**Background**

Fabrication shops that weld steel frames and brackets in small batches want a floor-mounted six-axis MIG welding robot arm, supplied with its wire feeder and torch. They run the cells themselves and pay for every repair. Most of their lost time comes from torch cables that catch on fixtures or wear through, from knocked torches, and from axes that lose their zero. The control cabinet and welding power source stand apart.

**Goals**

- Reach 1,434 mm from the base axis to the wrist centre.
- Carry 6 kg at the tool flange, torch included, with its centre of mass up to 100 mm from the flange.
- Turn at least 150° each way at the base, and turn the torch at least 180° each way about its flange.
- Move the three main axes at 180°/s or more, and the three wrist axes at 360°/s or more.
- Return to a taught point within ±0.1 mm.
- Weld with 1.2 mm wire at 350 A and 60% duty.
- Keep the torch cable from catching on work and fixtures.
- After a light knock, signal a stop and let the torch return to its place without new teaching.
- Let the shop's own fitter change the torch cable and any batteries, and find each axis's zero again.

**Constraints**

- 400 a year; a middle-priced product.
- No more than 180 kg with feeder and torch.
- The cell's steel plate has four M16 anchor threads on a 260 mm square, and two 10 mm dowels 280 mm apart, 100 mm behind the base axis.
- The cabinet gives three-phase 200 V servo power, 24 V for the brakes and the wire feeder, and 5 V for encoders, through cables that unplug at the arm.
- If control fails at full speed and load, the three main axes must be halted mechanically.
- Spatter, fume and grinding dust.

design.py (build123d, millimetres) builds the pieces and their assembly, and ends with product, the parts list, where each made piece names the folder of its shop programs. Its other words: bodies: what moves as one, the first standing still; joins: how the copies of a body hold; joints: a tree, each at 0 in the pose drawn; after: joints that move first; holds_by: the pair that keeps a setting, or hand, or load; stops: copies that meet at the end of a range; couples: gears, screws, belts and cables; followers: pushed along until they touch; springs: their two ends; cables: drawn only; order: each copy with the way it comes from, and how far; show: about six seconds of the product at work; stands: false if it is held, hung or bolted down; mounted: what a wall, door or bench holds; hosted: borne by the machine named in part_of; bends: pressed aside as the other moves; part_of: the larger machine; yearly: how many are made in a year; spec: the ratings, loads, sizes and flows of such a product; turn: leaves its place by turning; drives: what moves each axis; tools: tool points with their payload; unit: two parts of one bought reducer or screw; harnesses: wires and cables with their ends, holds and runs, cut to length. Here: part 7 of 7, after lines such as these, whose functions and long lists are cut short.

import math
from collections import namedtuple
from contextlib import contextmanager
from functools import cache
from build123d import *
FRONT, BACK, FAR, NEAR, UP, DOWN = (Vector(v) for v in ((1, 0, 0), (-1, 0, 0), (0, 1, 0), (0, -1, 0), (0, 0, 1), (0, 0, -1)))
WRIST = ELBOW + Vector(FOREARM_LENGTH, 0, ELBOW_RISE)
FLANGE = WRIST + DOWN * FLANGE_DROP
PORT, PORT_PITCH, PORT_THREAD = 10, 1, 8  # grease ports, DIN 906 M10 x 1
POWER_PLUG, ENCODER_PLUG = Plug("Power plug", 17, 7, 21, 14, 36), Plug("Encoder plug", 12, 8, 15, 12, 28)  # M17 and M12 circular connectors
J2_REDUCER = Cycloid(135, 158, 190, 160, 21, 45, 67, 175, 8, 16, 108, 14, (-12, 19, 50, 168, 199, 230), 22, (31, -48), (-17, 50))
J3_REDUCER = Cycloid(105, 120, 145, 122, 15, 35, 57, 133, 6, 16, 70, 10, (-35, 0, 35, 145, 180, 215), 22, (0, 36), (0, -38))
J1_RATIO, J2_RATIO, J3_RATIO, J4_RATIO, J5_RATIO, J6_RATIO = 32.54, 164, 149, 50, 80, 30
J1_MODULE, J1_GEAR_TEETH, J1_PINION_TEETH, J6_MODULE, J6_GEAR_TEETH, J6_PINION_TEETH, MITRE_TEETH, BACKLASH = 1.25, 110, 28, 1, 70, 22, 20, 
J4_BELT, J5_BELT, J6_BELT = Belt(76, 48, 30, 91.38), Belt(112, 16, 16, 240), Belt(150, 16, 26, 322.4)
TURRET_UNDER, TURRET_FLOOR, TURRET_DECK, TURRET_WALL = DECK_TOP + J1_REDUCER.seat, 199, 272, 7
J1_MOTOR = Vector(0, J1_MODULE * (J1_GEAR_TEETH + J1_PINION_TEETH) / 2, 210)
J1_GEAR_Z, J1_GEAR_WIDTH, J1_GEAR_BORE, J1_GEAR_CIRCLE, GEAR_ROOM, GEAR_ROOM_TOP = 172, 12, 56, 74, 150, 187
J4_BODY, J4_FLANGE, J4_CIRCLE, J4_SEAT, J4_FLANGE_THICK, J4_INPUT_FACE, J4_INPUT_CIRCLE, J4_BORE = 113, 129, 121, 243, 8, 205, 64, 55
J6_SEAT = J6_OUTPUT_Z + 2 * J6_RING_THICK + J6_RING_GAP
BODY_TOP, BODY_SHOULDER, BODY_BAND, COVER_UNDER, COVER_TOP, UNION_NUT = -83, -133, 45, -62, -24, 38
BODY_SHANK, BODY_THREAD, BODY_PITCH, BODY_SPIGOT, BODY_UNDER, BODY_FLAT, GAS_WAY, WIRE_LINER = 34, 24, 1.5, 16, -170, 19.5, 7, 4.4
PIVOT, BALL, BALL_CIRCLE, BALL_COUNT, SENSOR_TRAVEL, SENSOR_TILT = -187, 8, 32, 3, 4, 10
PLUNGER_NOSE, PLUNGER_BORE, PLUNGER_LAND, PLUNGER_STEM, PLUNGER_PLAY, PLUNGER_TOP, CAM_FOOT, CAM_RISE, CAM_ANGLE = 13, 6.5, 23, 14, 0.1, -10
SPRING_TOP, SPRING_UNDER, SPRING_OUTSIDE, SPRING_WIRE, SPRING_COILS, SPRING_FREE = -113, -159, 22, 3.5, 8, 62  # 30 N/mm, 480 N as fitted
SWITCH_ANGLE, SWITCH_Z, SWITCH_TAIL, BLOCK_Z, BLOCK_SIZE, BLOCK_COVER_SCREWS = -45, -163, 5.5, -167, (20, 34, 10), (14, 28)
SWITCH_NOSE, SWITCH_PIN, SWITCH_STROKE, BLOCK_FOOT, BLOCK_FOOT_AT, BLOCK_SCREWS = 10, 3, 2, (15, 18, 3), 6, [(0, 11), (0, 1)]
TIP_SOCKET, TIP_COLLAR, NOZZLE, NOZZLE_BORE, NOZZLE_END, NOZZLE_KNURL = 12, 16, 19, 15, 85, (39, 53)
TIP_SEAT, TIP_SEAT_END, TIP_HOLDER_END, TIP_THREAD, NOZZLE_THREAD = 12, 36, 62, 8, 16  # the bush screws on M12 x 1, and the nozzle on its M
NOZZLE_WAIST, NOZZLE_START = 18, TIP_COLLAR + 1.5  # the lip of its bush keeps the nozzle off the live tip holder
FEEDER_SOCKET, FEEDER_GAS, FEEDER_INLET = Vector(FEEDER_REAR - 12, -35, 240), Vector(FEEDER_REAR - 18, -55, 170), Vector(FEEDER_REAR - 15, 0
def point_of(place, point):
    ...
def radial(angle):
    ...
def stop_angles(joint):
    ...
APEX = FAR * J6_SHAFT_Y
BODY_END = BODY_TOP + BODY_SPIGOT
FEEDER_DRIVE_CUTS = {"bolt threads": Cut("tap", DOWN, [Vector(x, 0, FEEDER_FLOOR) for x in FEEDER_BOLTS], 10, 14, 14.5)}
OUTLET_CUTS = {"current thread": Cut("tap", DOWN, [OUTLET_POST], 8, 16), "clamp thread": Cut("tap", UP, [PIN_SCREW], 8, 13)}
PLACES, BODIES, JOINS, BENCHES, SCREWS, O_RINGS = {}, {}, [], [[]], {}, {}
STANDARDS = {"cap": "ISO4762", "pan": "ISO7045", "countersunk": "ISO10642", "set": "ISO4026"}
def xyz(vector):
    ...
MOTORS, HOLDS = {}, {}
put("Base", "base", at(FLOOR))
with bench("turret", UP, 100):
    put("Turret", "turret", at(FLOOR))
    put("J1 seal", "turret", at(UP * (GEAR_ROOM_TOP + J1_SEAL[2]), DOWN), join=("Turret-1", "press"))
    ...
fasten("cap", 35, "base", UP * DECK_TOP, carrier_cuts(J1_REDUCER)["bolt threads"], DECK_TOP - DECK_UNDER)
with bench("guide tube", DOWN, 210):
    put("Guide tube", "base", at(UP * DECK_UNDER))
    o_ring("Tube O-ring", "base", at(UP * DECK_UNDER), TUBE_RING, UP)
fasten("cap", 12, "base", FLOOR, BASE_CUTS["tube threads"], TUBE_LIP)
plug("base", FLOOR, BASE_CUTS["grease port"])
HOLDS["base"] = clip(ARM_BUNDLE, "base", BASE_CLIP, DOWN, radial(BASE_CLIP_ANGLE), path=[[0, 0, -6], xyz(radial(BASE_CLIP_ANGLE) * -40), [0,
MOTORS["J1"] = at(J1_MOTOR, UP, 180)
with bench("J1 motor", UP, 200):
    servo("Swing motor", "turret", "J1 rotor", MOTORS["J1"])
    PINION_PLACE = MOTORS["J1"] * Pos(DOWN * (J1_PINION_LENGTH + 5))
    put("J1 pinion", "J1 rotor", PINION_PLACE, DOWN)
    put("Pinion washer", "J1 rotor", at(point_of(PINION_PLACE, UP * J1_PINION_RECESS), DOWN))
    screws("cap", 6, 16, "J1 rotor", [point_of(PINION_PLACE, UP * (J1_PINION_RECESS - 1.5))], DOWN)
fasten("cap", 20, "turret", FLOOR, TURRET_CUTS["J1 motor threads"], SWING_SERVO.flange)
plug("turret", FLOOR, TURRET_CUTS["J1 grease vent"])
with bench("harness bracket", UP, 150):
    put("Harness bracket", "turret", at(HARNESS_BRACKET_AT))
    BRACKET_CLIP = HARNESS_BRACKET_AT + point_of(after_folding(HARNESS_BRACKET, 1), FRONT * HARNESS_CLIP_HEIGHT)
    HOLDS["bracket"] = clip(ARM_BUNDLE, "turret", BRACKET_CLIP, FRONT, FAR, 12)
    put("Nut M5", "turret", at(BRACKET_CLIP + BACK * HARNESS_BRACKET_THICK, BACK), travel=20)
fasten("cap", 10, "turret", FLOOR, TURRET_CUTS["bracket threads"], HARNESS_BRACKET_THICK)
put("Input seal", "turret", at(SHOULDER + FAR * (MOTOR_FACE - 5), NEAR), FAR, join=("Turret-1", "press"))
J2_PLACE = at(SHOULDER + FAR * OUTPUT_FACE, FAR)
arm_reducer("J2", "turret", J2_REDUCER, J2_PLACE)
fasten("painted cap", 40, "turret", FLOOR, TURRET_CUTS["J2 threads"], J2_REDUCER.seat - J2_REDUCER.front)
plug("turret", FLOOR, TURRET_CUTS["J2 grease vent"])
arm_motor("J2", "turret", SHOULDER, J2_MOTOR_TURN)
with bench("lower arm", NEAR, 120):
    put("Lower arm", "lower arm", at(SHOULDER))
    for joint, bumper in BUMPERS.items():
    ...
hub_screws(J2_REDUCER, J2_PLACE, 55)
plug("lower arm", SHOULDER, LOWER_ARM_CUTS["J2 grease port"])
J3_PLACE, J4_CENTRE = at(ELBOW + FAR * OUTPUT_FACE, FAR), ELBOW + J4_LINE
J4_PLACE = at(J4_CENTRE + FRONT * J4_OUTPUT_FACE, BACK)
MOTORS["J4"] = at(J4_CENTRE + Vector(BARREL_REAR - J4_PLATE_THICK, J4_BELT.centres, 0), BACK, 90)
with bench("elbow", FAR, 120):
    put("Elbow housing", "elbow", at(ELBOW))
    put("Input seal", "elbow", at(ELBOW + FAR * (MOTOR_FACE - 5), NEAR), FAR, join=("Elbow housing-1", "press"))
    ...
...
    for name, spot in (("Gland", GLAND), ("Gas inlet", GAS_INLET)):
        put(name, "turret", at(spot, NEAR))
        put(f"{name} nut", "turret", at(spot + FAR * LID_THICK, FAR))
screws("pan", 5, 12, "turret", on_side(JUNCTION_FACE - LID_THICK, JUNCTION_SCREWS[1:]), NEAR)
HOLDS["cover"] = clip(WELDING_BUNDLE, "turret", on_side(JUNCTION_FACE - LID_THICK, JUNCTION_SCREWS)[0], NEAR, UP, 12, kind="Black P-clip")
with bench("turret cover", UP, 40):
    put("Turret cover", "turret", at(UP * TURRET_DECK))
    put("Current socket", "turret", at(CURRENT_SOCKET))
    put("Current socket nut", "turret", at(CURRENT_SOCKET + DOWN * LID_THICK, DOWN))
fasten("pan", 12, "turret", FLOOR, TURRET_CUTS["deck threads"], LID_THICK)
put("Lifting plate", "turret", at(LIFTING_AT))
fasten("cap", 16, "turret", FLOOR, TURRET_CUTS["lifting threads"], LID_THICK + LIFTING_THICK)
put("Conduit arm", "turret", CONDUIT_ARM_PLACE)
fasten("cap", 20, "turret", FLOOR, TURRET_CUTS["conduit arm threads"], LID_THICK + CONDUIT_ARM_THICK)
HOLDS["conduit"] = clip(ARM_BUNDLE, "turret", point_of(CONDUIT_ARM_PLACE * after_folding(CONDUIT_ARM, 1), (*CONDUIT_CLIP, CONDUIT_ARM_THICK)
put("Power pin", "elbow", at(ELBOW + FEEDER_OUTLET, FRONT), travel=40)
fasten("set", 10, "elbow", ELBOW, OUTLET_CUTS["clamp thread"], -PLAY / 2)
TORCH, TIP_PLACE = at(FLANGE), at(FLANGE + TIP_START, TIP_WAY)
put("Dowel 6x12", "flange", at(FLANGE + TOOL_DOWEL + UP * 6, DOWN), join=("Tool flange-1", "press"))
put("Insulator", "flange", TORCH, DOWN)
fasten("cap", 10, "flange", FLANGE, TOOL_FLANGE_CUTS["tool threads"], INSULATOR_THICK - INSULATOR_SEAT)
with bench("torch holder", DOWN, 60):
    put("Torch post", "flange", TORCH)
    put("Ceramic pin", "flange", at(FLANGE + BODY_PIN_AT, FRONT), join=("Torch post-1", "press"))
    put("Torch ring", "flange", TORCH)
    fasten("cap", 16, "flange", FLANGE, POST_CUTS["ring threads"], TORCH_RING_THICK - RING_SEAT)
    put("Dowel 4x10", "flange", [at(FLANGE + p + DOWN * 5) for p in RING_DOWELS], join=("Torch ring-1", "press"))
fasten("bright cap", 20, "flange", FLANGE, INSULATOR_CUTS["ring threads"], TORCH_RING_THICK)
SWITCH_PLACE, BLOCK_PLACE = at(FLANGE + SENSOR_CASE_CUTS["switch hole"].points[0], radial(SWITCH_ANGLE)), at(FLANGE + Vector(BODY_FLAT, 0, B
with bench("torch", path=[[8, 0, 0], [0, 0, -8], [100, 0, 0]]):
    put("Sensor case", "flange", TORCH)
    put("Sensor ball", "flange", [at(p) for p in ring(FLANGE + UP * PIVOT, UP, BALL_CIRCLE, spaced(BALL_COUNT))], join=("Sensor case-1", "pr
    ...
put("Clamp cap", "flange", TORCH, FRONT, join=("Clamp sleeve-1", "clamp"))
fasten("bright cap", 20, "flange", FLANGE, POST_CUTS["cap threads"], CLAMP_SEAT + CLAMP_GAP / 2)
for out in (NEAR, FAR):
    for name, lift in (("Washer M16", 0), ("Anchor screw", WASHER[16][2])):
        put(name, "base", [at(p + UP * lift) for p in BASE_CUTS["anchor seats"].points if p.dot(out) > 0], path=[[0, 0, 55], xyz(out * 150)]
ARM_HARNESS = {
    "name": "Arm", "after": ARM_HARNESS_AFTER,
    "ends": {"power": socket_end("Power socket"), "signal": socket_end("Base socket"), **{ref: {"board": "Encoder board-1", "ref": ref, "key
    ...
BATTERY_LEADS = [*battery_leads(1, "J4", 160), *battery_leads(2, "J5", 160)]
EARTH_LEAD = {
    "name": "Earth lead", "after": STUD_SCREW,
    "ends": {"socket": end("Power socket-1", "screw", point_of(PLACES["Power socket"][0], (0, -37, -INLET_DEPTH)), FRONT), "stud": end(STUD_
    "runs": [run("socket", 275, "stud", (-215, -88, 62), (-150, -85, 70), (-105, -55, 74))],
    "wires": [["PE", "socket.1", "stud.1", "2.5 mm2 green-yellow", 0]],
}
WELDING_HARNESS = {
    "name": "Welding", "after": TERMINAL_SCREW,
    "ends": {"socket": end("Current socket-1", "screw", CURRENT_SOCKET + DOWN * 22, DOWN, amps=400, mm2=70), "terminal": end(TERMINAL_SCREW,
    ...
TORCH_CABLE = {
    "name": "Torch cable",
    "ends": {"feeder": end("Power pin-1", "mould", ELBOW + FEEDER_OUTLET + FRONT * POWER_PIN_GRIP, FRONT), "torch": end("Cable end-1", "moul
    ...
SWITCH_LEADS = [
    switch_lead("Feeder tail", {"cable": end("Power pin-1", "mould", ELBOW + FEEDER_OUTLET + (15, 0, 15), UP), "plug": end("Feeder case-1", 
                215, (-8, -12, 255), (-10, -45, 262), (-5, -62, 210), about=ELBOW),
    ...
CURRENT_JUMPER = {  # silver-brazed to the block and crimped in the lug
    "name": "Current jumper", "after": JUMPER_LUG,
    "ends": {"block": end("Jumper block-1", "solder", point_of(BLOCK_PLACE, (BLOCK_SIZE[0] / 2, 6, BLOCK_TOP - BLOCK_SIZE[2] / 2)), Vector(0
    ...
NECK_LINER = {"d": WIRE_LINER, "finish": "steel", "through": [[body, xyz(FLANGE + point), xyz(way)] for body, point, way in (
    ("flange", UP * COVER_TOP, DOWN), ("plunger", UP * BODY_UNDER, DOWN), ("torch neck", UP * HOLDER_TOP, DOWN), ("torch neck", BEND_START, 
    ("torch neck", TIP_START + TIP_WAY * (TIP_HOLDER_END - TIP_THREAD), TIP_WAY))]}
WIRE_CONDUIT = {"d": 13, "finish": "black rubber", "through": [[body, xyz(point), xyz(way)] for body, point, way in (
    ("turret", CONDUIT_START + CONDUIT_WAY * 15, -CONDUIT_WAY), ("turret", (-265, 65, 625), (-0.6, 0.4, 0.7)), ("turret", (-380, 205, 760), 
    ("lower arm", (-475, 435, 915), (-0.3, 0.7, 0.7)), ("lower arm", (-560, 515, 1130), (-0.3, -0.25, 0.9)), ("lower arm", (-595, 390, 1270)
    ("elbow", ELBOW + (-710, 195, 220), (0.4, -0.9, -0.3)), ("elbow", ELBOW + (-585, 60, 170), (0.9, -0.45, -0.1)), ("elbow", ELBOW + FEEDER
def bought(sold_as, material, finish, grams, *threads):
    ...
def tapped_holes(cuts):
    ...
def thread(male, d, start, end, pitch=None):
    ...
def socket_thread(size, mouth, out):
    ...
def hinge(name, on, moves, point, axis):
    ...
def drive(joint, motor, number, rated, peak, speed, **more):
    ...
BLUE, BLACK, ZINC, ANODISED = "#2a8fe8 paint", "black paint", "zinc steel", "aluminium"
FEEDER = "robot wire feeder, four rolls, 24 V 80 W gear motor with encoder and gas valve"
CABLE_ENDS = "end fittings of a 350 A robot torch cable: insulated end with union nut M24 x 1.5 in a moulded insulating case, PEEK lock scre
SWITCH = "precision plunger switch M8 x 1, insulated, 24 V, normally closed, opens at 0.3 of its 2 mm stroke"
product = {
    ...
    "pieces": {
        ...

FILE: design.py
        "Feeder case": bought(FEEDER, "steel", "#3c3c3f paint", 1700, socket_thread(POWER_PLUG, FEEDER_SOCKET, BACK)),
        "Feeder drive": bought(FEEDER, "aluminium", "black paint", 3400, tapped_holes(FEEDER_DRIVE_CUTS)),
        "Drive pad": bought(FEEDER, "bakelite", "black plastic", 28), "Inlet bush": bought(FEEDER, "PA6", "black plastic", 6),
        "Gas valve": bought(FEEDER, "brass", "brass", 160), "Outlet bush": bought(FEEDER, "PA6", "black plastic", 13),

        "Feeder outlet": bought(FEEDER, "brass", "brass", 420, tapped_holes(OUTLET_CUTS)), "Feed roll": bought(FEEDER, "steel", "steel", 70),
        "Screw cap": bought("insulating cap for an M8 socket head screw", "rubber", "black rubber", 4), "Terminal boot": bought("insulating boot for an M8 cable lug", "rubber", "black rubber", 9),
        "Cable nut": bought(CABLE_ENDS, "brass", "black plastic", 85, thread(False, BODY_THREAD, BODY_TOP + 1, BODY_END + 3, BODY_PITCH)),
        "Cable end": bought(CABLE_ENDS, "brass", "black plastic", 130), "Power pin": bought(CABLE_ENDS, "brass", "black plastic", 130),
        "Collision switch": bought(SWITCH, "PBT-GF30", "black plastic", 2, thread(True, 8, 0, -SWITCH_NOSE, PORT_PITCH)), "Switch pin": bought(SWITCH, "stainless steel", "steel", 0.7),
        "Sensor ball": bought("silicon nitride bearing ball 8, grade 10", "ceramic", "dark grey plastic", 0.9),
        "Ceramic pin": bought("zirconia locating pin 5 x 16, m6", "ceramic", "white plastic", 1.9),
        "Boot": bought("rubber bellows 26 x 44 x 28", "rubber", "black rubber", 9),
        "Boot ring": bought("round wire ring 36.6 x 1.2, stainless", "stainless steel", "stainless steel", 1),
        "Boot band": bought("one-ear hose clamp 29, 5 wide, stainless", "stainless steel", "stainless steel", 3),
        "Jumper lug": bought("flat tube cable lug for 2 x 25 mm2, M6", "copper", "copper", 16),
        "Neck sleeve": bought("silicone insulating sleeve 15.5 x 18.5", "silicone", "black rubber", 9),
        "Body sleeve": bought("silicone insulating sleeve 44.6 x 48, 16 long", "silicone", "black rubber", 5),
        "Collar sleeve": bought("silicone insulating sleeve 18.6 x 21.6, 20 long", "silicone", "black rubber", 2),
        "Nozzle bush": bought("MIG nozzle insulator M12 x 1 in M16 x 1, glass-bonded mica, 600 C", "ceramic", "white plastic", 5,
                              thread(False, TIP_SEAT, TIP_COLLAR, TIP_SEAT_END, PORT_PITCH), thread(True, NOZZLE_THREAD, NOZZLE_START, TIP_SEAT_END, PORT_PITCH)),
        "Contact tip": bought("MIG contact tip M6 x 28 for 1.2 mm wire", "copper", "copper", 9, thread(True, 6, 0, -TIP_THREAD)),
        **{name: {"bought": f"ORING {size.outside - 2 * size.cord:g}x{size.cord}", "material": "rubber FKM", "finish": "black rubber"} for name, size in O_RINGS.items()},
        "Nut M5": {"bought": "ISO7040 M5"},
        **{name: {"bought": name.replace("Washer", "ISO7089")} for name in PLACES if name.startswith("Washer")},
        **{f"Painted washer M{reducer.bolt}": {"bought": f"ISO7089 M{reducer.bolt}", "finish": BLUE} for reducer in (J2_REDUCER, J3_REDUCER)},  # hardened, 300 HV
        **{name: {"bought": f"{STANDARDS[kind.split()[-1]]} M{d}x{length}", "finish": {"painted": BLUE, "bright": "stainless steel", "pan": ZINC}.get(kind.split()[0], "blackened steel")}
           for name, (kind, d, length) in SCREWS.items()},
    },
    "bodies": BODIES,
    "joins": JOINS,
    "joints": [
        # The ranges of the six axes are the controller's; J1, J2, J3 and J5 meet their stops just beyond them
        hinge("J1", "base", "turret", UP * TURRET_UNDER, UP),
        hinge("J2", "turret", "lower arm", J2_PLACE.position, FAR),
        hinge("J3", "lower arm", "elbow", J3_PLACE.position, FAR),
        hinge("J4", "elbow", "forearm", J4_PLACE.position, FRONT),
        hinge("J5", "forearm", "wrist", WRIST, NEAR),
        hinge("J6", "wrist", "flange", J6_PLACE.position, UP),
        {"name": "collision", "type": "slide", "on": "flange", "moves": "plunger", "at": xyz(FLANGE + UP * CAM_FOOT), "axis": xyz(UP), "range": [0, SENSOR_TRAVEL]},
        {"name": "crash", "type": "ball", "on": "plunger", "moves": "torch neck", "at": xyz(FLANGE + UP * PIVOT), "axis": xyz(UP), "after": {"collision": SENSOR_TRAVEL},
         "range": {"tilt": [-SENSOR_TILT, SENSOR_TILT], "lean": [-SENSOR_TILT, SENSOR_TILT], "turn": [-SENSOR_TILT, SENSOR_TILT]}, "holds_by": ["Sensor shaft-1", "Sensor ball-1"]},
        {"name": "switch", "type": "slide", "on": "flange", "moves": "switch pin", "at": xyz(SWITCH_PLACE.position), "axis": xyz(radial(SWITCH_ANGLE)), "range": [0, SWITCH_STROKE]},
        *(hinge(name, on, name, point, axis) for name, on, point, axis in (
            ("J1 input", "turret", UP * J1_GEAR_Z, UP), ("J1 rotor", "turret", J1_MOTOR, UP), ("J2 rotor", "turret", MOTORS["J2"].position, FAR),
            ("J3 rotor", "elbow", MOTORS["J3"].position, FAR), ("J4 input", "elbow", J4_CENTRE + FRONT * J4_SEAT, FRONT), ("J4 rotor", "elbow", MOTORS["J4"].position, FRONT),
            ("J5 input", "forearm", J5_PLACE.position, NEAR), ("J5 rotor", "forearm", MOTORS["J5"].position, NEAR), ("J6 gear", "wrist", WRIST + UP * J6_SEAT, UP),
            ("J6 pinion", "wrist", WRIST + APEX, UP), ("J6 input", "wrist", WRIST + APEX, FAR), ("J6 rotor", "forearm", MOTORS["J6"].position, FAR))),
    ],
    "stops": [{"joint": "collision", "at": 0, "between": ["Sensor shaft-1", "Sensor ball-1"]}, {"joint": "collision", "at": SENSOR_TRAVEL, "between": ["Sensor plunger-1", "Torch body-1"]},
              *({"joint": joint, "at": angle, "between": pair} for joint, *pair in (("J1", "J1 buffer-1", "Base-1"), ("J5", "Dowel 6x20-1", "Wrist body-1")) for angle in stop_angles(joint)),
              *({"joint": joint, "at": angle, "between": [f"{joint} buffer-{n}", struck]} for joint, struck in (("J2", "Turret-1"), ("J3", "Stop pin-1")) for n, angle in enumerate(stop_angles(joint), 1))],
    "springs": [{"copy": "Sensor spring-1", "from": ["flange", xyz(FLANGE + UP * SPRING_TOP)], "to": ["plunger", xyz(FLANGE + UP * SPRING_UNDER)]}],
    "followers": [{"joint": "switch", "between": ["Switch pin-1", "Sensor plunger-1"], "toward": -1}],
    "bends": [["Boot-1", "Sensor case-1"]],
    "couples": [
        {"follows": "J1 input", "drive": "J1", "ratio": -J1_RATIO, "between": ["J1 reducer input sleeve-1", "J1 reducer carrier-1"], "unit": True},
        {"follows": "J1 rotor", "drive": "J1 input", "ratio": -J1_GEAR_TEETH / J1_PINION_TEETH, "between": ["J1 pinion-1", "J1 gear-1"]},
        {"follows": "J2 rotor", "drive": "J2", "ratio": J2_RATIO, "between": ["J2 reducer input gear-1", "J2 reducer carrier-1"], "unit": True},
        {"follows": "J3 rotor", "drive": "J3", "ratio": -J3_RATIO, "between": ["J3 reducer input gear-1", "J3 reducer carrier-1"], "unit": True},
        {"follows": "J4 input", "drive": "J4", "ratio": -J4_RATIO, "between": ["J4 reducer wave generator-1", "J4 reducer output-1"], "unit": True},
        {"follows": "J4 rotor", "drive": "J4 input", "between": [f"Motor pulley {J4_BELT.driver}T-1", "J4 pulley-1"], "belt": "J4 belt-1"},
        {"follows": "J5 input", "drive": "J5", "ratio": -J5_RATIO, "between": ["J5 reducer wave generator-1", "J5 reducer output-1"], "unit": True},
        {"follows": "J5 rotor", "drive": "J5 input", "between": [f"Motor pulley {J5_BELT.driver}T-1", "Wrist pulley-1"], "belt": "J5 belt-1"},
        {"follows": "J6 gear", "drive": "J6", "ratio": -J6_RATIO, "between": ["J6 reducer wave generator-1", "J6 reducer output ring-1"], "unit": True},
        {"follows": "J6 pinion", "drive": "J6 gear", "ratio": -J6_GEAR_TEETH / J6_PINION_TEETH, "between": ["Pinion shaft-1", "J6 gear-1"]},
        {"follows": "J6 input", "drive": "J6 pinion", "ratio": -1, "between": ["Mitre gear-2", "Mitre gear-1"]},
        {"follows": "J6 rotor", "drive": "J6 input", "between": [f"Motor pulley {J6_BELT.driver}T-1", "Wrist pulley-2"], "belt": "J6 belt-1"},
    ],
    # Rated: the lower of the reducer's rating and the motor's (3.2, 4.8, 0.64 or 0.32 N m) through ratio and losses. Top speeds take up to 6000 rpm.
    "drives": [drive("J1", "Swing motor", 1, 325, 975, 220), drive("J2", "Arm motor", 1, 627, 1250, 200), drive("J3", "Arm motor", 2, 286, 570, 220),
               drive("J4", "Roll motor", 1, 35, 92, 410), drive("J5", "Wrist motor", 1, 17, 43, 410), drive("J6", "Wrist motor", 2, 12, 30, 610, **{"with": "J5"})],
    "tools": [{"on": "Tool flange-1", "at": xyz(FLANGE), "payload_kg": 6}],
    # The cabinet is apart; its two cables plug into the base, and its stop button opens the drives' contactor and drops the brakes.
    # Power socket: from each of six 200 V servo drives U, V, W and earth (J1 5 A, J2 and J3 6 A, J4 1.6 A, J5 and J6 0.9 A; peaks of three times that),
    #   and from six brake outputs 24 V, 3 A in all, through the arm harness to the motors' plugs. Its earth contact has a lead to a stud in the base;
    #   the screw on the foot takes the works' earth. Fuses and breakers are in the cabinet.
    # Signal socket: 5 V 0.7 A and six RS-485 pairs to the encoder board, which adds 3.6 V from the batteries, through fuses, and serves the encoders;
    #   24 V 3.3 A for the feed motor, 24 V 0.2 A for the gas valve, the feeder's tacho and the collision switch's stop input, to the feeder's plug.
    # Current socket: from the welding set 14 to 32 V, 350 A at 60% duty, through the welding harness, the feeder and the torch cable to the tip; the work returns it.
    "harnesses": [ARM_HARNESS, *BATTERY_LEADS, EARTH_LEAD, WELDING_HARNESS, TORCH_CABLE, *SWITCH_LEADS, CURRENT_JUMPER],
    "cables": [WIRE_CONDUIT, NECK_LINER],
    "order": BENCHES[0],
    "show": [{"move": {"J1": -35, "J2": 25, "J3": 10, "J4": 25, "J5": 55, "J6": -60}, "seconds": 1.3},
             {"move": {"J1": -25, "J2": 38, "J3": 8, "J4": 20, "J5": 70, "J6": -40}, "seconds": 0.6},
             {"move": {"J1": 25, "J2": 38, "J3": 8, "J4": -20, "J5": 70, "J6": 40}, "seconds": 2, "steady": True},
             {"move": {"J1": 40, "J2": 5, "J3": -15, "J4": -70, "J5": 125, "J6": 160}, "seconds": 1.2},
             {"move": {"J1": 0, "J2": 0, "J3": 0, "J4": 0, "J5": 0, "J6": 0}, "seconds": 1.2}],
    "stands": False,
    "mounted": ["Base-1"],
    "part_of": "arc welding cell",  # the anchor screws go into the cell's base plate
    "spec": {"grams": 154000,
             "flows": [{"of": "argon", "bar": 0.5, "in": xyz(FLANGE + (0, GAS_WAY / 2 - 0.7, BODY_TOP)), "out": xyz(point_of(TIP_PLACE, (0, NOZZLE_BORE / 2 - 2, NOZZLE_END - 3)))}]},
}
